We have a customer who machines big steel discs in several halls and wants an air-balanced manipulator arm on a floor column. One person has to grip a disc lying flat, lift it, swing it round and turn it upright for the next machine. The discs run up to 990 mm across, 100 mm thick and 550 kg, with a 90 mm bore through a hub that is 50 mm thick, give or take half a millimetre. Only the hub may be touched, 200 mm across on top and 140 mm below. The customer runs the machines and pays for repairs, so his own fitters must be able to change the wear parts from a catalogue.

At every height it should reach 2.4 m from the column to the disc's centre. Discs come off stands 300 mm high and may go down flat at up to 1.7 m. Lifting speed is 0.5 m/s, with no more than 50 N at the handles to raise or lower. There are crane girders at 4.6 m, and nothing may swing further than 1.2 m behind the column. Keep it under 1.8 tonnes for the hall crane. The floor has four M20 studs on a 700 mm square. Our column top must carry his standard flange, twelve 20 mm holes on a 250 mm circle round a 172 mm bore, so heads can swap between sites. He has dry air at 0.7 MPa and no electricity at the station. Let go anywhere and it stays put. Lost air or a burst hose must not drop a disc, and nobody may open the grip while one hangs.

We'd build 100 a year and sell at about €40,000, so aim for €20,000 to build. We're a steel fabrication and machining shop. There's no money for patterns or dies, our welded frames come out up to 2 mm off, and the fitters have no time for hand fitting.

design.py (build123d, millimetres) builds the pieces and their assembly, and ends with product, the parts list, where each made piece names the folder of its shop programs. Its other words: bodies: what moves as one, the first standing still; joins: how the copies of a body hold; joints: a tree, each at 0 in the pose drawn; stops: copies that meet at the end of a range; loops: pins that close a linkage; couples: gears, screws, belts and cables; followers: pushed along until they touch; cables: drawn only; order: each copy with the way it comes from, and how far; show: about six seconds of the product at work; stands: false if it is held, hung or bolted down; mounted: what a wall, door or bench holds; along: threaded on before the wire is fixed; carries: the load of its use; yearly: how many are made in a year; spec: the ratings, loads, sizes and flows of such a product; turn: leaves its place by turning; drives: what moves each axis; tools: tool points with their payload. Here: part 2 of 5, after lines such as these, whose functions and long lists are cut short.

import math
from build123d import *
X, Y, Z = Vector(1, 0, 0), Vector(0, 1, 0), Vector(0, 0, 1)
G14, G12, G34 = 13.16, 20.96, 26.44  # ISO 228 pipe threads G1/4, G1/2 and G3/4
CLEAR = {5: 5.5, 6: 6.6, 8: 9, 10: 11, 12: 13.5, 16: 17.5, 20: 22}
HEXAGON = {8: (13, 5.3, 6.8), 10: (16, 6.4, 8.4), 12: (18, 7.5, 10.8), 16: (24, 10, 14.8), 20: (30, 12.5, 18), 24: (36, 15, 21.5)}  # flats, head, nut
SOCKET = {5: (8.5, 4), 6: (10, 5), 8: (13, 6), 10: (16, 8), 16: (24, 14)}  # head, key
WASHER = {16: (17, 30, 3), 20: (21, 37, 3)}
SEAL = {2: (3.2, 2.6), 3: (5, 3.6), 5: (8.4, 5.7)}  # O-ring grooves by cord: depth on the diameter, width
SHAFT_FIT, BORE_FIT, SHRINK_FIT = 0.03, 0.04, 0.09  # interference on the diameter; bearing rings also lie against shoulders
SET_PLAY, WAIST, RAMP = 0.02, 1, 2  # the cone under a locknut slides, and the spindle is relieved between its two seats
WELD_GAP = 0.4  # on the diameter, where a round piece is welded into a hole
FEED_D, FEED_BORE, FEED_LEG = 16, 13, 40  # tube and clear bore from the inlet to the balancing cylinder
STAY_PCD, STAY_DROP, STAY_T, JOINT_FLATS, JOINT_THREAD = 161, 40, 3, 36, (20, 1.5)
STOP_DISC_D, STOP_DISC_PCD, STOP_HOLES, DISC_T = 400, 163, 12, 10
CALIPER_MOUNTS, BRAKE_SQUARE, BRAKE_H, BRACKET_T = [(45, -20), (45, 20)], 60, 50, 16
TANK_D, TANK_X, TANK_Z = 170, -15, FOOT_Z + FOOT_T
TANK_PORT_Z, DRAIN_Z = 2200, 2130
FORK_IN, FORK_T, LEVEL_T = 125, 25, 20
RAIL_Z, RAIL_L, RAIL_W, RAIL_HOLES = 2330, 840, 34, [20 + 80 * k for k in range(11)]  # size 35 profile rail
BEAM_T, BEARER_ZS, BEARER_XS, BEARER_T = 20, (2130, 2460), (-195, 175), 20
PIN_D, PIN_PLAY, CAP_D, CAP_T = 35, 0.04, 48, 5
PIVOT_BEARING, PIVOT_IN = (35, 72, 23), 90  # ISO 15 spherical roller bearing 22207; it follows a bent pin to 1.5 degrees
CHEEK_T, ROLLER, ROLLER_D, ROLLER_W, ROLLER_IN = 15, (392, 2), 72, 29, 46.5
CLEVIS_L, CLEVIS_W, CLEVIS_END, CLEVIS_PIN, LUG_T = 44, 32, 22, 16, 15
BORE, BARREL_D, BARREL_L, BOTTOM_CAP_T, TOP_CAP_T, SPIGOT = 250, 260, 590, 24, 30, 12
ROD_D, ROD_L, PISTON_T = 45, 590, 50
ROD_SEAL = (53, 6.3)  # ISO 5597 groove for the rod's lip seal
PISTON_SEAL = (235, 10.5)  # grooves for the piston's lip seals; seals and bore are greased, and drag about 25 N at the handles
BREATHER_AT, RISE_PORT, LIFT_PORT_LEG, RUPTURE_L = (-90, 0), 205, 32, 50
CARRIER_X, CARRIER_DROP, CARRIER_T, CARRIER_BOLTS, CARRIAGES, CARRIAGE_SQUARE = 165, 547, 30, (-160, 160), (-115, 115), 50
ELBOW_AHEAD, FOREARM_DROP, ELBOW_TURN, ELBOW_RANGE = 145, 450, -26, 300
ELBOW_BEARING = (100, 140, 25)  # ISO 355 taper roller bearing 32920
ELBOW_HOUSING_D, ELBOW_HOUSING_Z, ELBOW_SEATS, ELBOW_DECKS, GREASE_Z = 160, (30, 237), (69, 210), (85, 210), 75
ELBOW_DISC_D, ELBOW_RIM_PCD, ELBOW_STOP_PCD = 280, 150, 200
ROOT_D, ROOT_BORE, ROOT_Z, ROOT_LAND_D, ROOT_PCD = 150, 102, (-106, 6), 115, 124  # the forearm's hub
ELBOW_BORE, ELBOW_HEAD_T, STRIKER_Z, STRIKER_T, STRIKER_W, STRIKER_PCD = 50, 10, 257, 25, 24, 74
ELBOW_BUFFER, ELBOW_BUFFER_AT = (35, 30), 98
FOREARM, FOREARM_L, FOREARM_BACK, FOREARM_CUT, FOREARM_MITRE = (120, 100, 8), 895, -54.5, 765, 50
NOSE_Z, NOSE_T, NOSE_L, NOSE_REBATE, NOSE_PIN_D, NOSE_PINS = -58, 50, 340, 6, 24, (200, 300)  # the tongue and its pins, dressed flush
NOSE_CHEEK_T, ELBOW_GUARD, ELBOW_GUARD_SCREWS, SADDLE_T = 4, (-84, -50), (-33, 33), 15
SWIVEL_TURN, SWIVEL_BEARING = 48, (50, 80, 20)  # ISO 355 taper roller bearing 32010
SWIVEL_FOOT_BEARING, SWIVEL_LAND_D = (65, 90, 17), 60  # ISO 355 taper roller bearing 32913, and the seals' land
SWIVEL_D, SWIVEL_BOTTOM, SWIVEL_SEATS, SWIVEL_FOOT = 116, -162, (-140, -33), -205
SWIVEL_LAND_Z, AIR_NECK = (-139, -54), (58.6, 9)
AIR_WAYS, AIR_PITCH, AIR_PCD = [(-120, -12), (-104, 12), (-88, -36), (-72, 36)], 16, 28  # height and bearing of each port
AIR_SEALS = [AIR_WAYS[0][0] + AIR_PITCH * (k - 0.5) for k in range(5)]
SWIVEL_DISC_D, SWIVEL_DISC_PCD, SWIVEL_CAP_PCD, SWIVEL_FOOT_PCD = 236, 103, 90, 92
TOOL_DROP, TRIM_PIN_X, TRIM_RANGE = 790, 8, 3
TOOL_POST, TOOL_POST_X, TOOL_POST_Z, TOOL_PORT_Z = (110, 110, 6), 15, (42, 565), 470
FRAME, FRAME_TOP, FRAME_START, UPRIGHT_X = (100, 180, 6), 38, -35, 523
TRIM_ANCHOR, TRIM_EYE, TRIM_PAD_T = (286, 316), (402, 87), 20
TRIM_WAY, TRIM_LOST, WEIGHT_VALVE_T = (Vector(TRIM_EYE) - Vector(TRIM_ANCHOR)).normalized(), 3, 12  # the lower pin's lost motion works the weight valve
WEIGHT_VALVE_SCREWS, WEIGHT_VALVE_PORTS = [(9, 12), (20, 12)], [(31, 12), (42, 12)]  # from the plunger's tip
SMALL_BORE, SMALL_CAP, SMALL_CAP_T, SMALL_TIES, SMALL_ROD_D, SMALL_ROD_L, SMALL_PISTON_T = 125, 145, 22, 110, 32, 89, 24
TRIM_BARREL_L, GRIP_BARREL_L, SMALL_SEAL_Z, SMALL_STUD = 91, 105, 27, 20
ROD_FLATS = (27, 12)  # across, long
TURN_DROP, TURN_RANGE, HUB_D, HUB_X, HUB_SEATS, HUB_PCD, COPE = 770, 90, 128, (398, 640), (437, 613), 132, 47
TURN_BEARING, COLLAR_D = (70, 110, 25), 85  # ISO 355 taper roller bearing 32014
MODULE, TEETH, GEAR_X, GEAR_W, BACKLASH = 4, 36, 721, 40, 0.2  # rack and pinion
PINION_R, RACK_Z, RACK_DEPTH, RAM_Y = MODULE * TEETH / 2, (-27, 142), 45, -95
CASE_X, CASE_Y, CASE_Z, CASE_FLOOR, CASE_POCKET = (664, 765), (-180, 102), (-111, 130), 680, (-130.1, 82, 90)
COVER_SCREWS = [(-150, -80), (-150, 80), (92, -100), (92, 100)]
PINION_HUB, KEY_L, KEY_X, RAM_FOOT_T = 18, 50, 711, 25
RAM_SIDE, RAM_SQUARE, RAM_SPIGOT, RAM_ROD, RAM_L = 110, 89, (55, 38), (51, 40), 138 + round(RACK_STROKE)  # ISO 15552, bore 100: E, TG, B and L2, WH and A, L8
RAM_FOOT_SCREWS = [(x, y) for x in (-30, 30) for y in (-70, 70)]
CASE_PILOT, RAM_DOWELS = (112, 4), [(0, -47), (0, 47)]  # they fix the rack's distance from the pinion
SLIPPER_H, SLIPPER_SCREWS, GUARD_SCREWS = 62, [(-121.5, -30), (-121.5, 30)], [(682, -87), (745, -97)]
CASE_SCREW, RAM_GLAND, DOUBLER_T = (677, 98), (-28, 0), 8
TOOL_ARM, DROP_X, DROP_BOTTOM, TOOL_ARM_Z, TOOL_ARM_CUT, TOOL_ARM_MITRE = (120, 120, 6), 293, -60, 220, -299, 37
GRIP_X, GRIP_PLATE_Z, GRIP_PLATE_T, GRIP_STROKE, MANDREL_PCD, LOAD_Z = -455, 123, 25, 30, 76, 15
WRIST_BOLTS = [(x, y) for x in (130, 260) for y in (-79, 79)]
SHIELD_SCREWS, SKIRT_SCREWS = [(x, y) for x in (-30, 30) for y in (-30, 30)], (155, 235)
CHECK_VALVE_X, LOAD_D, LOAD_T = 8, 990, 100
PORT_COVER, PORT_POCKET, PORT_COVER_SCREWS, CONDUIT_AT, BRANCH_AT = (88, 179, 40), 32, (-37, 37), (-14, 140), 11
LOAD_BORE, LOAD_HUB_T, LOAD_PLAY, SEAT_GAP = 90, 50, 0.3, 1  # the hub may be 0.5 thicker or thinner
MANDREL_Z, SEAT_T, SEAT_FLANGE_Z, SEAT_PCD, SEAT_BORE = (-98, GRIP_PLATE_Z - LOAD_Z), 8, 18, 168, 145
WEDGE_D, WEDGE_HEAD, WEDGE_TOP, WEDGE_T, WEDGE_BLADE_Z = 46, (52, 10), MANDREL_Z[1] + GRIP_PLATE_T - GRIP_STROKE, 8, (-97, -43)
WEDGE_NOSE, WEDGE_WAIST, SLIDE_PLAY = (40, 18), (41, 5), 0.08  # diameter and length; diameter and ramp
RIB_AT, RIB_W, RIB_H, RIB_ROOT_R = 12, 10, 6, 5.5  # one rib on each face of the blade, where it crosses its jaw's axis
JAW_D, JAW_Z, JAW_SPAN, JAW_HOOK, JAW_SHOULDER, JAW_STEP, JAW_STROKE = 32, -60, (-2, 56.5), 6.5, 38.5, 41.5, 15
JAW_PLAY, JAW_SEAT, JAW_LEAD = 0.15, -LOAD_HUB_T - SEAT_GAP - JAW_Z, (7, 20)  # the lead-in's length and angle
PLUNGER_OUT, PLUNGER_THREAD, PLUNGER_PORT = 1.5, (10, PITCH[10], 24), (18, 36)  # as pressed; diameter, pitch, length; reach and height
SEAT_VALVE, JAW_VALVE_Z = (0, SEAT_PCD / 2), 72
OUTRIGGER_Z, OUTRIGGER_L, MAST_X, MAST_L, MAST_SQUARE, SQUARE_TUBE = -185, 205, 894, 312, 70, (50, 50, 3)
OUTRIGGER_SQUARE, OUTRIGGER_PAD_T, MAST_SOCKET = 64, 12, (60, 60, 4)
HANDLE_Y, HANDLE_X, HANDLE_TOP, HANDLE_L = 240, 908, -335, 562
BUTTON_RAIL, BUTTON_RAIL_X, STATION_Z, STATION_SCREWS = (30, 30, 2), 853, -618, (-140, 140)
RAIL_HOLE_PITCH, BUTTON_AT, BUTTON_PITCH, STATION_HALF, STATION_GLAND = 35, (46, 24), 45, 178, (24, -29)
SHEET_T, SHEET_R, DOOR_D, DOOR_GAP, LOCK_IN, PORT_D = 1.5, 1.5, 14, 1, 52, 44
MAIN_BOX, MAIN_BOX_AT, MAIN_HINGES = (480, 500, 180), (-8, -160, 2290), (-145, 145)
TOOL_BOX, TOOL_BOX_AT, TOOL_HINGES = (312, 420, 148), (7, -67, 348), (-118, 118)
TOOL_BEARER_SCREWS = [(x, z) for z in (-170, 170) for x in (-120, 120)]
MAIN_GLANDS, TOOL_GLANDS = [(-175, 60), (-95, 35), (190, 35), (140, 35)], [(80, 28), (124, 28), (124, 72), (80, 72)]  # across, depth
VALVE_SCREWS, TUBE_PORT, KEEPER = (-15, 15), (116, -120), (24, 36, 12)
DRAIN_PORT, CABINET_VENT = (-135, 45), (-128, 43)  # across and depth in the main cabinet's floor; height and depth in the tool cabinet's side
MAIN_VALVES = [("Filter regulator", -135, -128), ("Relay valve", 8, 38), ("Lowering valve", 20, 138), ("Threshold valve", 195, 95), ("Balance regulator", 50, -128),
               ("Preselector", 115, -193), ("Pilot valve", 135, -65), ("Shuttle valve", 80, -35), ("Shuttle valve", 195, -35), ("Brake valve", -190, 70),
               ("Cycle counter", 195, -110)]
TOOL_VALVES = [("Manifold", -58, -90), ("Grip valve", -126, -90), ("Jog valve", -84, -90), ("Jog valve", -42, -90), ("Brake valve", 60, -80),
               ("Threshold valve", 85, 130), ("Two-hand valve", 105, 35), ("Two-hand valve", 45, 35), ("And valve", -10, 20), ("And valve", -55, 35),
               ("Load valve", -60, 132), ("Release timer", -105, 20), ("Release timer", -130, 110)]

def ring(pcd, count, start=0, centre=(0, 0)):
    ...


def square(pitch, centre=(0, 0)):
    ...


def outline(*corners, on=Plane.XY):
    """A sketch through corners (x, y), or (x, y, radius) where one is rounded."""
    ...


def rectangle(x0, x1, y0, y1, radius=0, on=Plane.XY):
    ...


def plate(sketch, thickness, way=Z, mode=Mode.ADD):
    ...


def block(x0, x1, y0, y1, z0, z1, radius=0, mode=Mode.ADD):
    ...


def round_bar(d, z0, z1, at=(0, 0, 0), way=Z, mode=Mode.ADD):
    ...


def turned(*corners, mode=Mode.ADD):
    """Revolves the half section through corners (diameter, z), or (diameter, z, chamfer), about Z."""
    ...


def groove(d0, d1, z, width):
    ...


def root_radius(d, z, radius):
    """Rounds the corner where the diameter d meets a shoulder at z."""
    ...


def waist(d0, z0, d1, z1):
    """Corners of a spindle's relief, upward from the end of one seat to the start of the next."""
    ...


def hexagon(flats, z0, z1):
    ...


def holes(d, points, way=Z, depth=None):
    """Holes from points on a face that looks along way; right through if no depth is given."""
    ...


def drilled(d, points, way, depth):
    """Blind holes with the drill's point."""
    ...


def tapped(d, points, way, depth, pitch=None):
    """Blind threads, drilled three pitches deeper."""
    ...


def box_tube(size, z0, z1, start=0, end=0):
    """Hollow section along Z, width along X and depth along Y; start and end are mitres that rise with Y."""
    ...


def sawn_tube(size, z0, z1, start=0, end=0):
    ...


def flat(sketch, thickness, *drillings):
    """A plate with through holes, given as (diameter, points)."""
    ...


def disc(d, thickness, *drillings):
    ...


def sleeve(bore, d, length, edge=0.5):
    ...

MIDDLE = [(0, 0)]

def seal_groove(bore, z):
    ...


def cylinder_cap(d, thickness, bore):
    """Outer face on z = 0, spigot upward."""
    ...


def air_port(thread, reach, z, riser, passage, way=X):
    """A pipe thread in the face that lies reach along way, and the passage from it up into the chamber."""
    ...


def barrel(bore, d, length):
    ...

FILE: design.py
def make_forearm_hub():
    (bottom, top), shoulder = ROOT_Z, ELBOW_SEATS[0] - ELBOW_BEARING[2]
    with BuildPart() as piece:
        turned((ROOT_BORE, bottom, 1.5), (ROOT_D, bottom, 1), (ROOT_D, top, 1), (ROOT_LAND_D, top), (ROOT_LAND_D, shoulder, 1.5), (ROOT_BORE, shoulder, 0.5))
        root_radius(ROOT_LAND_D, top, 5)
        tapped(8, [(*p, bottom) for p in ring(ROOT_PCD, 3)], -Z, 13)
    return piece.part


def make_elbow_disc():
    return disc(ELBOW_DISC_D, DISC_T, (ROOT_LAND_D + 4, MIDDLE), (CLEAR[5], ring(ELBOW_RIM_PCD, 6, 30)), (CLEAR[10], ring(ELBOW_STOP_PCD, STOP_HOLES)))


def make_elbow_striker():
    """On the spindle's top, inside the head: its finger carries a buffer on each side, and it backs up the locknut"""
    with BuildPart() as piece:
        with BuildSketch() as sketch:
            Circle(70)
            add(rectangle(-ELBOW_BUFFER_AT - 20, 0, -STRIKER_W / 2, STRIKER_W / 2, 2))
            fillet(sketch.vertices().filter_by_position(Axis.X, -70, -60), 10)
        extrude(amount=STRIKER_T)
        holes(ELBOW_BORE, MIDDLE)
        holes(CLEAR[10], ring(STRIKER_PCD, 6, 30))
        holes(8, [(-ELBOW_BUFFER_AT, 0, STRIKER_T / 2)], Y)
    return piece.part


def make_elbow_stop():
    """A bar between the head's cheeks; each flank of its nose meets a buffer squarely"""
    tip, root = (Vector(ELBOW_BUFFER_AT + along, -STRIKER_W / 2 - ELBOW_BUFFER[1]).rotate(Axis.Z, 180 - ELBOW_RANGE / 2) for along in (-18, 36))
    half = [(tip.X, tip.Y), (root.X, root.Y, 8), (root.X, FORK_IN), (root.X + 35, FORK_IN)]
    return flat(outline(*half, *[(x, -y, *radius) for x, y, *radius in reversed(half)]), STRIKER_T)


def make_elbow_cap():
    return disc(ELBOW_HOUSING_D + 2, 3, (132, MIDDLE), (CLEAR[5], ring(ELBOW_RIM_PCD, 3, 60)))


def make_forearm_tube():
    with BuildPart() as piece:
        box_tube(FOREARM, -FOREARM_CUT, FOREARM_BACK, -FOREARM_MITRE)
        holes(ROOT_D, [(0, 0, 0)], Y)
        holes(NOSE_PIN_D + WELD_GAP, [(0, FOREARM[1] / 2 + NOSE_Z + NOSE_T / 2, x - FOREARM_L) for x in NOSE_PINS], X)
    return piece.part


def make_forearm_nose():
    """Its tongue fills the tube's width, and is welded to both webs from outside: along their mitres and by two cross pins."""
    half = FOREARM[0] / 2 - FOREARM[2] - 1
    with BuildPart() as piece:
        round_bar(140, 0, NOSE_T)
        block(0, NOSE_L, -half, half, 0, NOSE_T, 5)
        for y in (-half - 30 + NOSE_REBATE, half - NOSE_REBATE):
            block(60, NOSE_L + 20, y, y + 30, NOSE_T - NOSE_REBATE, NOSE_T, 11, Mode.SUBTRACT)
        holes(100, MIDDLE)
        holes(NOSE_PIN_D, [(x, 0, NOSE_T / 2) for x in NOSE_PINS], Y)
    return piece.part


def make_nose_pin():
    return disc(NOSE_PIN_D, FOREARM[0])


def make_nose_strap():
    return flat(outline((0, -50, 5), (235, -50, 25), (235, 50, 25), (0, 50, 5)), 6)


def make_nose_cheek():
    return flat(outline((38, -62, 3), (218, -112, 8), (300, -12, 3), (38, -12, 3)), NOSE_CHEEK_T)


def make_guard_saddle():
    with BuildPart() as piece:
        block(-45, 45, ELBOW_GUARD[0], -62, 0, SADDLE_T)
        holes(ROOT_D, MIDDLE)
        tapped(5, [(x, ELBOW_GUARD[0], SADDLE_T / 2) for x in ELBOW_GUARD_SCREWS], -Y, 9)
    return piece.part


def make_elbow_guard():
    return flat(rectangle(-70, 85, -10, 54, 5), GUARD_T, (CLEAR[5], [(x, 0) for x in ELBOW_GUARD_SCREWS]))


def make_nose_chin():
    return flat(rectangle(-56, 56, -72, -14, 8), 4)


# ---- Tool swivel

def make_swivel_housing():
    seat, foot_seat, (low, high) = SWIVEL_BEARING[1] - BORE_FIT, SWIVEL_FOOT_BEARING[1] - BORE_FIT, SWIVEL_SEATS
    top, bore = NOSE_Z + NOSE_T - 0.5, SWIVEL_LAND_D + 0.2
    with BuildPart() as piece:
        turned((foot_seat, SWIVEL_BOTTOM, 1), (SWIVEL_D, SWIVEL_BOTTOM, 1), (SWIVEL_D, NOSE_Z, 0.5), (99.95, NOSE_Z), (99.95, top, 0.5), (seat, top, 0.5),
               (seat, high), (70, high), (70, high - 2), (bore, high - 2, 1), (bore, low + 4, 1), (82, low + 4), (82, low), (foot_seat, low))
        for z in AIR_SEALS:
            groove(SWIVEL_LAND_D, SWIVEL_LAND_D + SEAL[3][0], z, SEAL[3][1])
        for z, bearing in AIR_WAYS:
            way = X.rotate(Axis.Z, bearing)
            groove(SWIVEL_LAND_D, SWIVEL_LAND_D + SEAL[3][0], z, 5)
            tapped(G14, [way * (SWIVEL_D / 2) + Z * z], way, 12)
            holes(4, [way * (SWIVEL_D / 2) + Z * z], way, 34)
        tapped(6, [(*p, top) for p in ring(SWIVEL_CAP_PCD, 6)], Z, 14)
        tapped(6, [(*p, SWIVEL_BOTTOM) for p in ring(SWIVEL_DISC_PCD, 6)], -Z, 12)
    return piece.part


def make_swivel_cap():
    with BuildPart() as piece:
        turned((0, 10), (72, 10), (72, 0), (136, 0, 0.5), (136, 15, 4), (0, 15))
        holes(CLEAR[6], ring(SWIVEL_CAP_PCD, 6))
        holes(11, [(*p, 15) for p in ring(SWIVEL_CAP_PCD, 6)], Z, 7)
    return piece.part


def make_swivel_spindle():
    """Stepped, so that the thread clears the seals and the lower cone clears their land; the air holes open in necks"""
    seat, width, (low, high), foot = SWIVEL_BEARING[0], SWIVEL_BEARING[2], SWIVEL_SEATS, SWIVEL_FOOT
    tight, loose, land, (start, end) = SWIVEL_FOOT_BEARING[0] + SHAFT_FIT, seat - SET_PLAY, SWIVEL_LAND_D, SWIVEL_LAND_Z
    shoulder, relief, neck, half = low - SWIVEL_FOOT_BEARING[2], high + width - 1.5, AIR_NECK[0], AIR_NECK[1] / 2
    necks = [corner for z, _ in AIR_WAYS for corner in ((land, z - half), (neck, z - half + RAMP), (neck, z + half - RAMP), (land, z + half))]
    with BuildPart() as piece:
        turned((0, foot), (110, foot, 1), (110, foot + 15, 1), (74, foot + 15), (74, shoulder, 0.5), (tight, shoulder), (tight, start, 0.8), (land, start), *necks,
               (land, end), (loose, high - 3), (loose, relief), (seat, relief), (seat, high + width + 13, 1.2), (0, high + width + 13))
        for d, z in ((tight, shoulder), (land, start)):
            root_radius(d, z, 1)
        groove(seat - 2.4, seat + 2, relief, 3)
        holes(CLEAR[10], ring(SWIVEL_FOOT_PCD, 6))
        for (z, _), (x, y) in zip(AIR_WAYS, ring(AIR_PCD, 4)):
            way = Vector(x, y).normalized()
            holes(G14, [(x, y, foot)], -Z, 12)
            drilled(11.8, [(x, y, foot)], -Z, z + 3 - foot)
            holes(4, [way * (land / 2) + Z * z], way, (land - AIR_PCD) / 2)
    return piece.part


def make_swivel_disc():
    return disc(SWIVEL_DISC_D, DISC_T, (78, MIDDLE), (CLEAR[6], ring(SWIVEL_DISC_PCD, 6)))


# ---- Tool post and cranked frame

def make_post_top():
    return flat(rectangle(-58, 72, -55, 55, 12), 20, (56, MIDDLE), (10, ring(SWIVEL_FOOT_PCD, 6)))


def make_tool_post():
    with BuildPart() as piece:
        box_tube(TOOL_POST, *TOOL_POST_Z)
        holes(PORT_D, [(0, -TOOL_POST[1] / 2, TOOL_PORT_Z)], -Y, 10)
    return piece.part


def make_post_ear():
    return flat(outline((-42, -48, 15), (12, -42, 30), (62, 42, 10), (48, 132, 5), (-34, 132, 5)), 10, (PIN_D, MIDDLE))


def make_trim_bracket():
    root = TOOL_POST_X + TOOL_POST[0] / 2 + TRIM_PAD_T - TRIM_ANCHOR[0]
    return flat(outline((root, -80), (-128, -66, 60), (-66, -26, 100), (17, -16, 14), (19, 32, 3), (root, 32)), LUG_T, (CLEVIS_PIN, MIDDLE))


def make_trim_pad():
    """It spans the post's face, and takes the bracket's moment into the side walls"""
    return flat(rectangle(-50, 50, -110, 62, 15), TRIM_PAD_T)


def make_tool_bearer():
    return flat(rectangle(-138, 138, -15, 15, 4), 12, (8, [(x, 0) for x, _ in TOOL_BEARER_SCREWS[:2]]))


FRAME_Z = FRAME_TOP - FRAME[1] / 2  # the beam's middle line
FRAME_CORNER = 86  # cut off at 45 degrees under the trim pin


def make_frame_beam():
    low = -FRAME[1] / 2
    with BuildPart() as piece:
        box_tube(FRAME, FRAME_START, UPRIGHT_X, 0, 45)
        plate(outline((low, FRAME_START), (low + FRAME_CORNER, FRAME_START), (low, FRAME_START + FRAME_CORNER), on=Plane.YZ.offset(-60)), 120, X, Mode.SUBTRACT)
        holes(50 + WELD_GAP, [(0, -FRAME_Z, TRIM_PIN_X)], X)
    return piece.part


def make_frame_chin():
    return flat(rectangle(-47, 47, -58, 58, 8), 4)


def make_frame_end():
    return flat(rectangle(-47, 47, -44, 44, 8), 4)


def make_frame_upright():
    """From the turning axis upward; Y is the tool's X."""
    with BuildPart() as piece:
        box_tube(FRAME, COPE, TURN_DROP + FRAME_Z, 0, 45)
        holes(HUB_D, [(0, 0, 0)], Y)
    return piece.part


def make_upright_doubler():
    return flat(rectangle(-38, 38, 77, 213, 6), DOUBLER_T)


def make_trim_boss():
    return sleeve(39, 50, TOOL_POST[1] - 0.6)


def make_trim_lug():
    """A hanging disc presses the trim cylinder's pin into the foot of the slot; the empty tool, heavier behind, draws it to the top."""
    foot, across = FRAME_TOP - TRIM_EYE[1], TRIM_WAY.rotate(Axis.Z, 90)
    with BuildPart() as piece:
        plate(outline((-57, foot), (108, foot), (108, foot + 4), (55, -4, 40), (7, 25, 16), (-25, 12, 15), (-14, -28, 14), (-57, foot + 4)), LUG_T)
        with BuildSketch():
            SlotCenterPoint(TRIM_WAY * (-TRIM_LOST / 2), (0, 0), CLEVIS_PIN)
        extrude(amount=LUG_T, mode=Mode.SUBTRACT)
        holes(5, [across * x + TRIM_WAY * (CLEVIS_END + y) for x, y in WEIGHT_VALVE_SCREWS])
    return piece.part


# ---- Trim and grip cylinders

def small_cap():
    cylinder_cap(185, SMALL_CAP_T, SMALL_BORE)
    block(-SMALL_CAP / 2, SMALL_CAP / 2, -SMALL_CAP / 2, SMALL_CAP / 2, -1, 50, mode=Mode.INTERSECT)
    holes(CLEAR[10], square(SMALL_TIES))
    air_port(G14, SMALL_CAP / 2, SMALL_CAP_T / 2, 48, 8)
    tapped(5, [(SMALL_CAP / 2, y, SMALL_CAP_T / 2) for y in PORT_COVER_SCREWS], X, 12)


def make_small_rear_cap():
    with BuildPart() as piece:
        small_cap()
        tapped(16, [(0, 0, 0)], -Z, 19)
        tapped(6, [(*p, 0) for p in SHIELD_SCREWS], -Z, 14)
    return piece.part


def make_small_front_cap():
    with BuildPart() as piece:
        small_cap()
        turned((0, 0), (38, 0), (36, 1), (36, 20), (SMALL_ROD_D + 0.4, 20), (SMALL_ROD_D + 0.4, 40), (0, 40), mode=Mode.SUBTRACT)
        groove(SMALL_ROD_D, SMALL_ROD_D + SEAL[3][0], SMALL_SEAL_Z, SEAL[3][1])
    return piece.part


def make_trim_barrel():
    return barrel(SMALL_BORE, SMALL_BORE + 10, TRIM_BARREL_L)


def make_grip_barrel():
    return barrel(SMALL_BORE, SMALL_BORE + 10, GRIP_BARREL_L)


def make_small_piston():
    """Only its hub meets the caps, so the air always reaches the whole face."""
    d, t = SMALL_BORE - 0.2, SMALL_PISTON_T
    with BuildPart() as piece:
        turned((16, 0), (50, 0), (50, 1), (d, 1, 1), (d, t - 1, 1), (50, t - 1), (50, t), (16, t))
        seal_groove(SMALL_BORE, SMALL_PISTON_T / 2)
    return piece.part


def make_small_rod():
    d, top = SMALL_ROD_D - 0.04, SMALL_ROD_L + SMALL_STUD
    with BuildPart() as piece:
        turned((0, -SMALL_STUD), (16, -SMALL_STUD, 1.5), (16, 0), (d, 0, 1), (d, SMALL_ROD_L, 1), (16, SMALL_ROD_L), (16, top, 1.5), (0, top))
        for z in (-2, SMALL_ROD_L + 2):
            groove(13, 17, z, 4)
        for y in (ROD_FLATS[0] / 2, -ROD_FLATS[0] / 2 - 5):
            block(-d, d, y, y + 5, SMALL_ROD_L - ROD_FLATS[1], SMALL_ROD_L, mode=Mode.SUBTRACT)
    return piece.part


# ---- Load turn: turned pieces lie along the tool's X

def make_turn_hub():
    seat, (left, right), (low, high) = TURN_BEARING[1] - BORE_FIT, HUB_X, HUB_SEATS
    near, far = UPRIGHT_X - FRAME[1] / 2 - 1, UPRIGHT_X + FRAME[1] / 2 + 1
    with BuildPart() as piece:
        turned((seat, left, 1), (150, left, 3), (150, near), (HUB_D, near), (HUB_D, far), (155, far, 1), (155, right, 1), (seat, right, 1),
               (seat, high), (100, high), (100, low), (seat, low))
        tapped(10, [(*p, right) for p in ring(HUB_PCD, 6)], Z, 17)
    return piece.part


def make_turn_shaft():
    seat, width, (low, high) = TURN_BEARING[0], TURN_BEARING[2], HUB_SEATS
    start, gear = DROP_X - TOOL_ARM[1] / 2 - 5, GEAR_X - GEAR_W / 2
    tight, loose, relief = seat + SHAFT_FIT, seat - SET_PLAY, high + width - 2
    with BuildPart() as piece:
        turned((0, start), (COLLAR_D, start, 1), (COLLAR_D, low - width, 1), (tight, low - width), *waist(tight, low, loose, high), (loose, relief), (seat, relief),
               (seat, relief + 16, 1.5), (56, relief + 16), (56, gear - PINION_HUB, 0.5), (40 - PIN_PLAY, gear - PINION_HUB), (40 - PIN_PLAY, gear + GEAR_W - 1, 1),
               (0, gear + GEAR_W - 1))
        root_radius(tight, low - width, 1.5)
        groove(seat - 3, seat + 2, relief, 4)
        tapped(12, [(0, 0, gear + GEAR_W - 1)], Z, 23)
        with BuildSketch(Plane.YZ.offset(15)), Locations((0, KEY_X)):
            SlotOverall(KEY_L, 12, rotation=90)  # DIN 6885 key 12 x 8
        extrude(amount=10, mode=Mode.SUBTRACT)
    return piece.part


def make_adapter_ring():
    seat, face, pilot, end = HUB_X[1], CASE_X[0], CASE_PILOT[0] - 0.05, CASE_X[0] + CASE_PILOT[1]
    with BuildPart() as piece:
        turned((155.05, seat - 24, 1), (235, seat - 24, 2), (235, face, 2), (pilot, face), (pilot, end, 0.8), (100, end, 1), (100, seat), (155.05, seat))
        holes(CLEAR[10], ring(HUB_PCD, 6))
    return piece.part


def make_pinion():
    base, tip, root = PINION_R * math.cos(math.radians(20)), PINION_R + MODULE, PINION_R - 1.25 * MODULE

    def flank(r, side):
        roll = math.acos(base / max(r, base))
        a = (math.pi * MODULE / 2 - BACKLASH) / (2 * PINION_R) + math.tan(math.radians(20)) - math.radians(20) - math.tan(roll) + roll
        return r * math.cos(a), side * r * math.sin(a)

    radii = [base + (tip - base) * (k / 5) ** 1.5 for k in range(6)]
    with BuildSketch() as tooth:
        with BuildLine():
            for side in (-1, 1):
                Spline([flank(r, side) for r in radii])
            Line(flank(tip, -1), flank(tip, 1))
            Polyline(flank(base, -1), flank(root - 1, -1), flank(root - 1, 1), flank(base, 1))
        make_face()
    with BuildPart() as piece:
        with BuildSketch():
            Circle(root)
            with PolarLocations(0, TEETH):
                add(tooth.sketch)
        extrude(amount=GEAR_W)
        turned((0, -PINION_HUB), (72, -PINION_HUB, 1), (72, 0), (0, 0))
        turned((0, -PINION_HUB), (42, -PINION_HUB), (40, 1 - PINION_HUB), (40, GEAR_W), (0, GEAR_W), mode=Mode.SUBTRACT)
        block(0, 23.3, -6, 6, -PINION_HUB, GEAR_W, mode=Mode.SUBTRACT)  # DIN 6885 keyway
    return piece.part


def make_rack():
    """Along Z; the pitch line is y = 0 and the teeth point to +Y."""
    step, slope, deep = math.pi * MODULE, math.tan(math.radians(20)), 1.25 * MODULE
    with BuildPart() as piece:
        block(-GEAR_W / 2, GEAR_W / 2, MODULE - RACK_DEPTH, MODULE, *RACK_Z)
        for k in range(-2, 12):
            gap = [(y, k * step + side * (step / 4 + y * slope)) for y, side in ((-deep, -1), (deep, -1), (deep, 1), (-deep, 1))]
            plate(outline(*gap, on=Plane.YZ.offset(-GEAR_W)), 2 * GEAR_W, X, Mode.SUBTRACT)
        tapped(20, [(0, RAM_Y + PINION_R, RACK_Z[1])], Z, RAM_ROD[1] + 3, 1.5)
    return piece.part


RACK_MIDDLE_Y, RACK_WINDOW = MODULE - PINION_R - RACK_DEPTH / 2, 64


def make_gear_case():
    """Z along the turning axis, X across the tool, Y upward."""
    near, far, half = CASE_POCKET
    with BuildPart() as piece:
        block(*CASE_Y, *CASE_Z, *CASE_X, 6)
        block(near, far, -half, half, CASE_FLOOR, CASE_X[1], 15, Mode.SUBTRACT)
        holes(60, MIDDLE)
        holes(CASE_PILOT[0], [(0, 0, CASE_X[0])], -Z, CASE_PILOT[1] + 0.5)
        dowels = [(RAM_Y + y, CASE_Z[1], GEAR_X + x) for x, y in RAM_DOWELS]
        holes(8, dowels, Y, 13)
        drilled(7.7, dowels, Y, 16)
        holes(CLEAR[10], ring(HUB_PCD, 6))
        holes(RACK_WINDOW, [(RACK_MIDDLE_Y, 0, GEAR_X)], Y)
        tapped(8, [(*p, CASE_X[1]) for p in COVER_SCREWS], Z, 17)
        tapped(6, [(*p, CASE_FLOOR) for p in SLIPPER_SCREWS], Z, 10)
        tapped(10, [(RAM_Y + y, CASE_Z[1], GEAR_X + x) for x, y in RAM_FOOT_SCREWS], Y, 22)
        tapped(6, [(CASE_Y[0], z, x) for x, z in GUARD_SCREWS], -X, 15)
        tapped(8, [(CASE_Y[0], *CASE_SCREW[::-1])], -X, 14)
    return piece.part


def make_gear_cover():
    return flat(rectangle(*CASE_Y, *CASE_Z, 6), 10, (CLEAR[8], COVER_SCREWS))


def make_rack_slipper():
    with BuildPart() as piece:
        block(CASE_POCKET[0], MODULE - PINION_R - RACK_DEPTH - 0.1, -45, 45, 0, SLIPPER_H)
        holes(CLEAR[6], SLIPPER_SCREWS)
    return piece.part


def make_ram_foot():
    with BuildPart() as piece:
        block(-57, 57, -84, 84, 0, RAM_FOOT_T, 8)
        holes(RACK_WINDOW, [(0, RACK_MIDDLE_Y - RAM_Y)])
        holes(CLEAR[10], square(RAM_SQUARE) + RAM_FOOT_SCREWS)
        holes(18, [(*p, 0) for p in square(RAM_SQUARE)], -Z, 11)
        holes(8, RAM_DOWELS)
    return piece.part


def make_ram_spacer():
    half = RAM_SIDE / 2
    return flat(rectangle(-half, half, -half, half), RAM_SPIGOT[1], (RAM_SPIGOT[0], MIDDLE), (CLEAR[10], square(RAM_SQUARE)), (8, RAM_DOWELS))


def make_rack_sleeve():
    """It keeps fingers from the rack where that leaves the case"""
    return disc(RACK_WINDOW + 6, CASE_Z[0] - GUARD_Z[0] - GUARD_T - 1, (RACK_WINDOW, MIDDLE))


GUARD_T, GUARD_X, GUARD_Z, GUARD_LIP = 3, (668, 836), (-155, -53), 130
GUARD_FACE = [(GUARD_X[0] + 26, 2 * GUARD_T), (GUARD_X[1] - 40, 2 * GUARD_T), (GUARD_X[1] - 40, 14), (GUARD_X[1], 44), (GUARD_X[1], GUARD_Z[1] - GUARD_Z[0]),
              (GUARD_X[0], GUARD_Z[1] - GUARD_Z[0]), (GUARD_X[0], 44), (GUARD_X[0] + 26, 14)]


def lip(x0, x1, t, length):
    """A flange along X, bent up at y = 0 from a face on z = 0, with an inside radius of one thickness."""
    with BuildSketch(Plane.YZ.offset(x0)) as section:
        with BuildLine():
            RadiusArc((2 * t, 0), (0, 2 * t), 2 * t)
            Polyline((0, 2 * t), (0, length), (t, length), (t, 2 * t))
            RadiusArc((2 * t, t), (t, 2 * t), t)
            Line((2 * t, t), (2 * t, 0))
        make_face()
    plate(section.sketch, x1 - x0, X)


def make_rack_guard():
    with BuildPart() as piece:
        plate(outline(*GUARD_FACE), GUARD_T)
        lip(GUARD_FACE[0][0], GUARD_FACE[1][0], GUARD_T, GUARD_LIP)
        holes(CLEAR[6], [(x, z - GUARD_Z[0]) for x, z in GUARD_SCREWS])
        mirror(about=Plane.YZ, mode=Mode.REPLACE)
    return piece.part


# ---- Tool arm and gripper

def make_tool_drop():
    with BuildPart() as piece:
        box_tube(TOOL_ARM, DROP_BOTTOM, TOOL_ARM_Z, 0, 45)
        holes(COLLAR_D + WELD_GAP, [(0, 0, 0)], Y)
    return piece.part


def make_tool_arm():
    with BuildPart() as piece:
        box_tube(TOOL_ARM, TOOL_ARM_CUT, DROP_X, TOOL_ARM_MITRE, 45)
        holes(5, [(-TOOL_ARM[0] / 2, y, CHECK_VALVE_X) for y in VALVE_SCREWS], -X, 10)
    return piece.part


def make_drop_end():
    return flat(rectangle(-57, 57, -57, 57, 10), 4, (6, MIDDLE))


def make_tool_arm_end():
    return flat(rectangle(-57, 57, -71, 71, 10), 4)


def make_wrist_flange():
    return flat(rectangle(105, 282, -97, 97, 8), 12, (CLEAR[12], WRIST_BOLTS))


def make_gripper_plate():
    with BuildPart() as piece:
        plate(outline((-82, -72, 20), (70, -72, 20), (105, -97, 10), (282, -97, 8), (282, 97, 8), (105, 97, 10), (70, 72, 20), (-82, 72, 20)), GRIP_PLATE_T)
        holes(WEDGE_HEAD[0] + 1, MIDDLE)
        holes(12, WRIST_BOLTS)
        holes(10, square(SMALL_TIES))
        holes(CLEAR[10], ring(MANDREL_PCD, 4))
        holes(18, [(*p, GRIP_PLATE_T) for p in ring(MANDREL_PCD, 4)], Z, 11)
        tapped(5, [(x, -97, GRIP_PLATE_T / 2) for x in SKIRT_SCREWS], -Y, 10)
    return piece.part


def make_mandrel():
    """Its spigot centres the disc and carries it when upright; the jaws reach under the disc's hub."""
    (tip, top), spigot, recess, floor = MANDREL_Z, LOAD_BORE - 2 * LOAD_PLAY, WEDGE_HEAD[0] + 1, WEDGE_TOP - WEDGE_HEAD[1]
    with BuildPart() as piece:
        turned((WEDGE_D, tip, 0.5), (spigot, tip, 10), (spigot, SEAT_T), (202, SEAT_T, 1), (202, SEAT_FLANGE_Z, 2), (146, SEAT_FLANGE_Z), (146, 62, 3), (96, 62),
               (96, top, 0.5), (recess, top, 0.5), (recess, floor), (WEDGE_D, floor, 0.5))
        root_radius(spigot, SEAT_T, 3)
        holes(JAW_D, [(0, 0, JAW_Z)], X)
        holes(PLUNGER_THREAD[0], [(0, 48, JAW_VALVE_Z)], Y, 48)
        holes(CLEAR[8], ring(SEAT_PCD, 6))
        holes(PLUNGER_THREAD[0], [SEAT_VALVE])
        tapped(10, [(*p, top) for p in ring(MANDREL_PCD, 4)], Z, 20)
    return piece.part


def make_seat_ring():
    """It stands just clear of the clamped disc, and stops a knock from rocking it."""
    return disc(186, SEAT_T, (SEAT_BORE, MIDDLE), (8, ring(SEAT_PCD, 6)), (CLEAR[10], [SEAT_VALVE]))


def rib(z, flank, play=0):
    """A point (reach, z) on the inner (-1) or outer (1) flank of a wedge's rib."""
    return RIB_AT + flank * (RIB_W / 2 + play) + (z - JAW_Z) * JAW_STROKE / GRIP_STROKE, z


WAIST_Z = (JAW_VALVE_Z - GRIP_STROKE - 10, JAW_VALVE_Z - 1)


def make_wedge():
    """The jaw valve's plunger lies in its waist until the jaws' lands are under the hub."""
    d, (head, head_t), (tip, root) = WEDGE_D - SLIDE_PLAY, WEDGE_HEAD, WEDGE_BLADE_Z
    (nose, nose_l), (waist_d, ramp), (low, high) = WEDGE_NOSE, WEDGE_WAIST, WAIST_Z
    with BuildPart() as piece:
        turned((0, tip), (nose, tip, 1), (nose, tip + nose_l), (d, tip + nose_l + 6), (d, low), (waist_d, low + ramp), (waist_d, high - ramp), (d, high),
               (d, WEDGE_TOP - head_t), (head, WEDGE_TOP - head_t), (head, WEDGE_TOP, 1), (0, WEDGE_TOP))
        tapped(16, [(0, 0, WEDGE_TOP)], Z, SMALL_STUD + 4)
        for side in (1, -1):
            face = Plane(Y * (side * WEDGE_T / 2), X * side, -Y * side)
            plate(rectangle(-d, d, tip, root, on=face.offset(-RIB_H)), d, Y * side, Mode.SUBTRACT)
            plate(outline((-d, tip), rib(tip, -1), (*rib(root, -1), RIB_ROOT_R), (-d, root), on=face), RIB_H, Y * side, Mode.SUBTRACT)
            plate(outline(rib(tip, 1), (d, tip), (d, root), rib(root, 1), on=face), RIB_H, Y * side, Mode.SUBTRACT)
    return piece.part


def make_jaw():
    """Z runs out from the mandrel's axis and Y upward; its tail lies beside the wedge's blade, and is grooved for the rib.

    The lead-in draws the disc onto the seat pad. The land bears square to the travel, so the jaw stays out without air.
    """
    d, (heel, tip), cheek, (lead, angle) = JAW_D - SLIDE_PLAY, JAW_SPAN, WEDGE_T / 2 + JAW_PLAY, JAW_LEAD
    side, low, high = Plane(X * cheek - Y * JAW_Z, Z, -X), JAW_Z - d, JAW_Z + d
    hook = JAW_Z + (JAW_HOOK - rib(JAW_Z, -1, JAW_PLAY)[0]) * GRIP_STROKE / JAW_STROKE
    with BuildPart() as piece:
        turned((0, heel), (d, heel, 0.5), (d, tip, 0.5), (0, tip))
        block(-d, cheek, -d, d, heel, JAW_SHOULDER, mode=Mode.SUBTRACT)
        plate(outline(rib(low, -1, JAW_PLAY), rib(low, 1, JAW_PLAY), rib(high, 1, JAW_PLAY), (JAW_HOOK, high), (JAW_HOOK, hook), on=side), RIB_H, X, Mode.SUBTRACT)
        plate(outline((d, JAW_STEP), (d, tip), (JAW_SEAT - lead * math.tan(math.radians(angle)), tip), (JAW_SEAT, tip - lead), (JAW_SEAT, JAW_STEP),
                      on=Plane.YZ.offset(-d)), 2 * d, X, Mode.SUBTRACT)
    return piece.part


COVER_HOLES = [(x, GRIP_PLATE_T + SMALL_CAP_T / 2 + y) for x in PORT_COVER_SCREWS for y in (0, GRIP_BARREL_L + SMALL_CAP_T)]


def make_port_cover():
    """Over the grip cylinder's elbows; the conduit enters its face, and the tubes of the jaw and seat valves leave below."""
    w, h, t = PORT_COVER
    with BuildPart() as piece:
        block(-w / 2, w / 2, 0, h, 0, t)
        block(14 - w / 2, w / 2 - 14, 4, h - 4, 0, PORT_POCKET, 11, Mode.SUBTRACT)
        holes(CLEAR[5], COVER_HOLES)
        holes(20, [CONDUIT_AT])
        holes(10, [(20, 0, PORT_POCKET / 2)], -Y, 8)
    return piece.part


def make_gripper_shield():
    with BuildPart() as piece:
        block(-122, 108, -42, 42, 0, 10, 6)
        holes(CLEAR[6], SHIELD_SCREWS)
        holes(11, [(*p, 10) for p in SHIELD_SCREWS], Z, 6)
    return piece.part


def make_wrist_skirt():
    return flat(rectangle(107, 264, -18, 30, 3), 2, (CLEAR[5], [(x, GRIP_PLATE_T / 2) for x in SKIRT_SCREWS]))


# ---- Handles

def make_outrigger_tube():
    return sawn_tube(SQUARE_TUBE, 0, OUTRIGGER_L)


def make_outrigger_foot():
    return flat(rectangle(-46, 46, -46, 46, 6), 10, (CLEAR[8], square(OUTRIGGER_SQUARE)))


def make_outrigger_pad():
    return flat(rectangle(-46, 46, -46, 46, 6), OUTRIGGER_PAD_T, (8, square(OUTRIGGER_SQUARE)))


def make_mast_plate():
    return flat(rectangle(-48, 48, -48, 48, 6), 8, (CLEAR[8], square(MAST_SQUARE)))


def make_handle_mast():
    return sawn_tube(SQUARE_TUBE, 0, MAST_L)


def make_mast_socket():
    return sawn_tube(MAST_SOCKET, 0, 35)


def make_handle_crossbar():
    with BuildPart() as piece:
        box_tube(SQUARE_TUBE, 25 - HANDLE_Y, HANDLE_Y - 25)
        holes(5, [(0, -25, 0)], -Y, 5)  # vent for welding
    return piece.part


def make_handle_head():
    return sawn_tube(SQUARE_TUBE, 0, 100)


def make_handle():
    with BuildPart() as piece:
        round_bar(28, 0, HANDLE_L)
        holes(24, MIDDLE)
    return piece.part

def make_button_rail():
    with BuildPart() as piece:
        box_tube(BUTTON_RAIL, 0, HANDLE_L)
        holes(CLEAR[6], [(0, 0, STATION_Z + z - HANDLE_TOP + HANDLE_L) for z in STATION_SCREWS], Y)
        holes(5, [(0, 0, STATION_Z + k * RAIL_HOLE_PITCH - HANDLE_TOP + HANDLE_L) for k in range(-3, 4)], Y)
    return piece.part


def make_handle_foot():
    return flat(rectangle(-19, HANDLE_X - BUTTON_RAIL_X + 19, -19, 19, 8), 8, (8, [(0, 0), (HANDLE_X - BUTTON_RAIL_X, 0)]))


# ---- Cabinets

def tray(w, h, depth):
    """Folded from one sheet: the back on z = 0, four walls upward."""
    bend = SHEET_R + SHEET_T
    for plane, across, along in ((Plane.XZ, w / 2, h / 2), (Plane.YZ, h / 2, w / 2)):
        inner = across - SHEET_T
        channel = outline((-across, depth), (-across, 0, bend), (across, 0, bend), (across, depth), (inner, depth), (inner, SHEET_T, SHEET_R),
                          (-inner, SHEET_T, SHEET_R), (-inner, depth), on=plane.offset(bend - along))
        plate(channel, 2 * (along - bend), plane.z_dir)


def valve_holes(valves):
    return [(x, z + dz) for _, x, z in valves for dz in VALVE_SCREWS]


MAIN_BEARER_SCREWS = [(x - MAIN_BOX_AT[0], z - MAIN_BOX_AT[2]) for x in BEARER_XS for z in BEARER_ZS]
MAIN_PORT = (TANK_X - MAIN_BOX_AT[0], TANK_PORT_Z - MAIN_BOX_AT[2])
TOOL_PORT = (TOOL_POST_X - TOOL_BOX_AT[0], TOOL_PORT_Z - TOOL_BOX_AT[2])


def make_main_cabinet():
    with BuildPart() as piece:
        tray(*MAIN_BOX)
        holes(CLEAR[8], MAIN_BEARER_SCREWS)
        holes(CLEAR[5], valve_holes(MAIN_VALVES))
        holes(PORT_D, [MAIN_PORT])
        holes(PORT_D, [(DRAIN_PORT[0], -MAIN_BOX[1] / 2, DRAIN_PORT[1])], -Y, 5)
        holes(25.5, [(x, MAIN_BOX[1] / 2, z) for x, z in MAIN_GLANDS], Y, 5)
    return piece.part


def make_tool_cabinet():
    with BuildPart() as piece:
        tray(*TOOL_BOX)
        holes(CLEAR[8], TOOL_BEARER_SCREWS)
        holes(CLEAR[5], valve_holes(TOOL_VALVES))
        holes(PORT_D, [TOOL_PORT, TUBE_PORT])
        holes(CLEAR[16], [(TOOL_BOX[0] / 2, *CABINET_VENT)], X, 5)
        holes(25.5, [(x, -TOOL_BOX[1] / 2, z) for x, z in TOOL_GLANDS], -Y, 5)
    return piece.part


def door(w, h):
    with BuildPart() as piece:
        tray(w, h, DOOR_D)
        holes(19.2, [(LOCK_IN - w / 2, 0)])
    return piece.part


def make_main_door():
    return door(*MAIN_BOX[:2])


def make_tool_door():
    return door(*TOOL_BOX[:2])


def make_lock_keeper():
    """Its lip stands over the lock's tongue, so that a locked door can't be lifted off its hinges."""
    w, h, reach = KEEPER
    with BuildPart() as piece:
        block(-w, 0, 2 * SHEET_T, h, 0, SHEET_T)
        lip(-w, 0, SHEET_T, reach)
    return piece.part


# ---- Bought parts, to their catalogue sizes

def make_cap_screw(d, length):
    head, key = SOCKET[d]
    with BuildPart() as piece:
        turned((0, -length), (d, -length, 0.6), (d, 0), (head, 0), (head, d, d / 12), (0, d))
        plate(outline(*ring(key / math.cos(math.pi / 6), 6), on=Plane.XY.offset(0.45 * d)), d, mode=Mode.SUBTRACT)
    return piece.part


def make_bolt(d, length):
    flats, head, _ = HEXAGON[d]
    with BuildPart() as piece:
        hexagon(flats, 0, head)
        turned((0, -length), (d, -length, 0.6), (d, 0), (0, 0))
    return piece.part


def make_nut(d):
    flats, _, height = HEXAGON[d]
    return make_thin_nut(d, flats, height)


def make_thin_nut(d, flats, height):
    with BuildPart() as piece:
        hexagon(flats, 0, height)
        holes(d, MIDDLE)
    return piece.part


def make_washer(d):
    return make_bush(*WASHER[d])


def make_stud(d, length):
    with BuildPart() as piece:
        turned((0, -length), (d, -length, 0.6), (d, 0), (0, 0))
    return piece.part


def make_o_ring(bore, cord):
    with BuildPart() as piece:
        Torus((bore + cord) / 2, cord / 2)
    return piece.part


def make_bush(bore, d, length):
    return disc(d, length, (bore, MIDDLE))


def make_e_clip():
    with BuildPart() as piece:
        round_bar(23, 0, 1.3)
        holes(12, MIDDLE)
        block(0, 12, -5.1, 5.1, 0, 1.3, mode=Mode.SUBTRACT)
    return piece.part


def make_key():
    with BuildPart() as piece:
        with BuildSketch():
            SlotOverall(KEY_L, 12)
        extrude(amount=8)
    return piece.part


def make_locknut(d, outside, height):
    with BuildPart() as piece:
        turned((d, 0), (d + 12, 0), (outside, 4), (outside, height), (d, height))
        with PolarLocations(outside / 2, 4):
            Box(7, 8, 3 * height, mode=Mode.SUBTRACT)
    return piece.part


def make_bearing_cone(bore, d, width):
    """Inner ring and rollers of a taper roller bearing; the cup's back face is z = 0."""
    with BuildPart() as piece:
        turned((bore, 1), (bore + 0.45 * (d - bore), 1), (bore + 0.8 * (d - bore), 0.76 * width), (bore + 0.45 * (d - bore), width), (bore, width, 1))
    return piece.part


def make_bearing_cup(bore, d, width):
    with BuildPart() as piece:
        turned((bore + 0.45 * (d - bore) + 0.1, 0), (d, 0, 1), (d, 0.76 * width), (bore + 0.8 * (d - bore) + 0.1, 0.76 * width), (bore + 0.45 * (d - bore) + 0.1, 1))
    return piece.part


def make_pivot_bearing():
    """Outer ring of a spherical roller bearing; its race is a sphere."""
    _, d, width = PIVOT_BEARING
    with BuildPart() as piece:
        turned((0, 0), (d, 0, 1), (d, width, 1), (0, width))
        with Locations((0, 0, width / 2)):
            Sphere(32.55, mode=Mode.SUBTRACT)
    return piece.part


def make_pivot_inner_ring():
    """Inner ring and rollers."""
    bore, _, width = PIVOT_BEARING
    with BuildPart() as piece:
        turned((bore, 0, 1), (45, 0), (45, 2), (70, 2), (70, width - 2), (45, width - 2), (45, width), (bore, width, 1))
        with Locations((0, 0, width / 2)):
            Sphere(32.5, mode=Mode.INTERSECT)
    return piece.part


def make_roller_inner_ring():
    with BuildPart() as piece:
        turned((PIN_D, 0), (50, 0), (50, 3), (45, 3), (45, ROLLER_W - 3), (50, ROLLER_W - 3), (50, ROLLER_W), (PIN_D, ROLLER_W))
    return piece.part


def make_track_roller():
    with BuildPart() as piece:
        turned((50.2, 0.5), (ROLLER_D, 0.5, 1), (ROLLER_D, ROLLER_W - 0.5, 1), (50.2, ROLLER_W - 0.5), (50.2, ROLLER_W - 3.05), (45.1, ROLLER_W - 3.05), (45.1, 3.05), (50.2, 3.05))
    return piece.part


def make_lip_seal(shaft, d, width=12):
    with BuildPart() as piece:
        turned((shaft + 4, 0), (d, 0), (d, width), (d - 5, width), (d - 5, 3), (shaft + 8, 3), (shaft + 5, width - 2), (shaft, width - 2), (shaft, width - 4))
    return piece.part


def make_rod_seal():
    d, half = ROD_SEAL[0], ROD_SEAL[1] / 2 - 0.3
    with BuildPart() as piece:
        turned((ROD_D, -half), (d, -half), (d + 0.6, half), (d - 2, half), (d - 3.5, 0), (ROD_D + 3.5, 0), (ROD_D + 2, half), (ROD_D - 0.6, half))
    return piece.part


def make_piston_seal():
    """A U-cup whose thin outer lip looks along Z, into the pressure."""
    root, half = PISTON_SEAL[0], PISTON_SEAL[1] / 2 - 0.25
    with BuildPart() as piece:
        turned((root, -half), (BORE - 2, -half), (BORE + 0.4, half), (BORE - 2, half), (BORE - 5, -1), (root + 5, -1), (root + 3, half), (root - 0.4, half))
    return piece.part


def make_dowel(d, length):
    with BuildPart() as piece:
        turned((0, 0), (d, 0, 0.5), (d, length, 0.5), (0, length))
    return piece.part


def make_elbow_buffer():
    d, h = ELBOW_BUFFER
    with BuildPart() as piece:
        turned((0, -10), (8, -10), (8, 0), (d, 0), (d, h, 2), (0, h))
    return piece.part


def make_grease_cup():
    with BuildPart() as piece:
        turned((0, -8), (6, -8), (6, 0), (10, 0), (10, 16), (18, 20), (18, 55, 2), (0, 55))
    return piece.part


def make_plunger_valve():
    """The pressed plunger's tip is at z = 0; the two ports swivel."""
    (d, _, length), (reach, height) = PLUNGER_THREAD, PLUNGER_PORT
    with BuildPart() as piece:
        turned((5.1, PLUNGER_OUT), (d, PLUNGER_OUT, 0.6), (d, PLUNGER_OUT + length), (16, PLUNGER_OUT + length), (16, height + 9, 1), (0, height + 9), (0, 21), (5.1, 21))
        round_bar(9, -reach, reach, (0, 0, height), X)
        for way in (X, -X):
            holes(4, [way * reach + Z * height], way, 8)
    return piece.part


def make_plunger(length, way=Z):
    with BuildPart() as piece:
        round_bar(5, 2.5, length, way=way)
        with Locations(Plane(way * 2.5, z_dir=way)):
            Sphere(2.5)
    return piece.part


def make_weight_valve():
    """The pressed plunger's tip is at y = 0."""
    with BuildPart() as piece:
        block(-7, 48, 3, 20, -WEIGHT_VALVE_T / 2, WEIGHT_VALVE_T / 2, 2)
        holes(5.1, MIDDLE, -Y, 17)
        holes(CLEAR[5], WEIGHT_VALVE_SCREWS)
        for x, y in WEIGHT_VALVE_PORTS:
            push_in(4, Vector(x, y, WEIGHT_VALVE_T / 2), Z)
    return piece.part


def make_cabinet_vent():
    with BuildPart() as piece:
        turned((10, -9), (16, -9), (16, 0), (18, 0), (18, 38, 1), (0, 38), (0, 34), (10, 34))
        hexagon(24, 0, 8)
    return piece.part


def make_breather():
    with BuildPart() as piece:
        round_bar(G34, -12, 0)
        hexagon(32, 0, 50)
        holes(21, MIDDLE)
    return piece.part


BANJO_Z, BANJO_H = 23, 52


def make_blocking_valve():
    """Screws into the cylinder along -Z; the line leaves along +X, and the pilot enters the head."""
    with BuildPart() as piece:
        turned((0, -9), (G12, -9), (G12, 0), (30, 0), (30, 42, 2), (11, 42), (11, BANJO_H), (0, BANJO_H))
        round_bar(27, 0, LIFT_PORT_LEG, (0, 0, BANJO_Z), X)
        holes(14, [(0, 0, -9)], -Z, 42)
        holes(13, [(LIFT_PORT_LEG, 0, BANJO_Z)], X, LIFT_PORT_LEG)
        holes(G12, [(LIFT_PORT_LEG, 0, BANJO_Z)], X, 12)
        holes(4, [(0, 0, BANJO_H)], Z, 8)
    return piece.part


def make_rupture_valve():
    with BuildPart() as piece:
        turned((0, -9), (G12, -9), (G12, 0), (22, 0), (22, RUPTURE_L, 1), (0, RUPTURE_L))
        hexagon(24, 0, 14)
        hexagon(24, 22, 32)
        holes(13, MIDDLE)
    return piece.part


def make_hose_clip(d, standoff):
    """Stands on z = 0; the hose runs along X."""
    with BuildPart() as piece:
        block(-4, 4, -9, 9, 0, 2)
        block(-4, 4, -1.5, 1.5, 0, standoff)
        round_bar(d + 5, -4, 4, (0, 0, standoff), X)
        holes(d + 1, [(0, 0, standoff)], X)
    return piece.part


def make_cable_tie(width, height):
    """Drawn shut round a bundle that runs along X; its mount stands on z = 0."""
    with BuildPart() as piece:
        block(-12, 12, -12, 12, 0, 2)
        for grow, mode in ((1.4, Mode.ADD), (0, Mode.SUBTRACT)):
            plate(rectangle(-width / 2 - grow, width / 2 + grow, 2.5 - grow, height + grow, 14 + grow, Plane.YZ.offset(-2.4)), 4.8, X, mode)
    return piece.part


def make_anchor_cap():
    with BuildPart() as piece:
        turned((20, 0), (27, 0), (30, 38), (64, 42), (64, 47), (48, 52), (24, 55), (0, 55), (0, 38), (20, 38))
    return piece.part


def make_guide_rail():
    with BuildPart() as piece:
        half = [(17, 0), (17, 9), (13, 13), (13, 17), (17, 21), (17, 29)]
        plate(outline(*half, *[(-x, z) for x, z in reversed(half)], on=Plane.XZ), RAIL_L, Y)
        holes(CLEAR[8], [(0, y) for y in RAIL_HOLES])
        holes(14, [(0, y, 29) for y in RAIL_HOLES], Z, 12)
    return piece.part


def make_guide_carriage():
    with BuildPart() as piece:
        half = [(17.05, 29.05), (17.05, 20.95), (13.05, 16.95), (13.05, 13.05), (18.5, 7.5), (35, 7.5), (35, 55)]
        plate(outline(*half, *[(-x, z) for x, z in reversed(half)], on=Plane.XZ.offset(56)), 112, Y)
        holes(8, [(*p, 55) for p in square(CARRIAGE_SQUARE)], Z, 12)
    return piece.part


def make_rotary_joint_body():
    with BuildPart() as piece:
        turned((FEED_D, -95), (44, -95, 2), (44, -14, 2), (20.1, -14), (20.1, -39.9), (30.1, -39.9), (30.1, -55), (FEED_BORE, -55), (FEED_BORE, -80), (FEED_D, -80))
        for x in (JOINT_FLATS / 2, -JOINT_FLATS / 2 - 10):
            block(x, x + 10, -22, 22, -36, -14, mode=Mode.SUBTRACT)
    return piece.part


def make_rotary_joint_rotor():
    with BuildPart() as piece:
        round_bar(20, -55, -10)
        round_bar(30, -55, -40)
        hexagon(27, -10, 0)
        round_bar(JOINT_THREAD[0], 0, 12)
        holes(FEED_BORE, MIDDLE)
    return piece.part


def make_inlet_coupling():
    with BuildPart() as piece:
        turned((0, -12), (G12, -12), (G12, 0), (24, 0), (24, 30), (27, 30), (27, 55), (18, 55), (18, 75), (0, 75))
        hexagon(27, 0, 14)
        holes(FEED_BORE, MIDDLE)
    return piece.part


def make_straight_fitting(thread, bore):
    with BuildPart() as piece:
        turned((bore, -9), (thread, -9), (thread, 0), (thread + 4, 0), (thread + 4, 14), (thread + 1, 14), (thread + 1, 20), (bore, 20))
    return piece.part


def make_elbow_fitting(thread, bore, leg):
    """Screws in along -Z; the leg points to +X."""
    with BuildPart() as piece:
        turned((0, -9), (thread, -9), (thread, 0), (thread + 6, 0), (thread + 6, 2 * thread, 2), (0, 2 * thread))
        round_bar(thread + 2, 0, leg, (0, 0, 1.1 * thread), X)
        holes(bore, [(0, 0, -9)], -Z, 9 + 1.6 * thread)
        holes(bore - 1, [(leg, 0, 1.1 * thread)], X, leg)
    return piece.part


def make_branch_elbow():
    with BuildPart() as piece:
        add(make_elbow_fitting(G14, 7, 24))
        round_bar(9, -3, 24, (0, BRANCH_AT, 1.1 * G14), X)
        holes(4, [(24, BRANCH_AT, 1.1 * G14)], X, 8)
    return piece.part


def make_drain_valve():
    with BuildPart() as piece:
        turned((0, -9), (G14, -9), (G14, 0), (10, 0), (10, 18), (20, 18), (20, 26), (0, 26))
        hexagon(17, 0, 10)
    return piece.part


def make_brake_cylinder():
    with BuildPart() as piece:
        block(-39, 39, -39, 39, 0, BRAKE_H, 8)
        round_bar(63, 14, 38, mode=Mode.SUBTRACT)
        round_bar(20.1, 0, 14, mode=Mode.SUBTRACT)
        round_bar(12, 39, 50, (0, 0, 41), X)
        holes(CLEAR[6], square(BRAKE_SQUARE))
    return piece.part
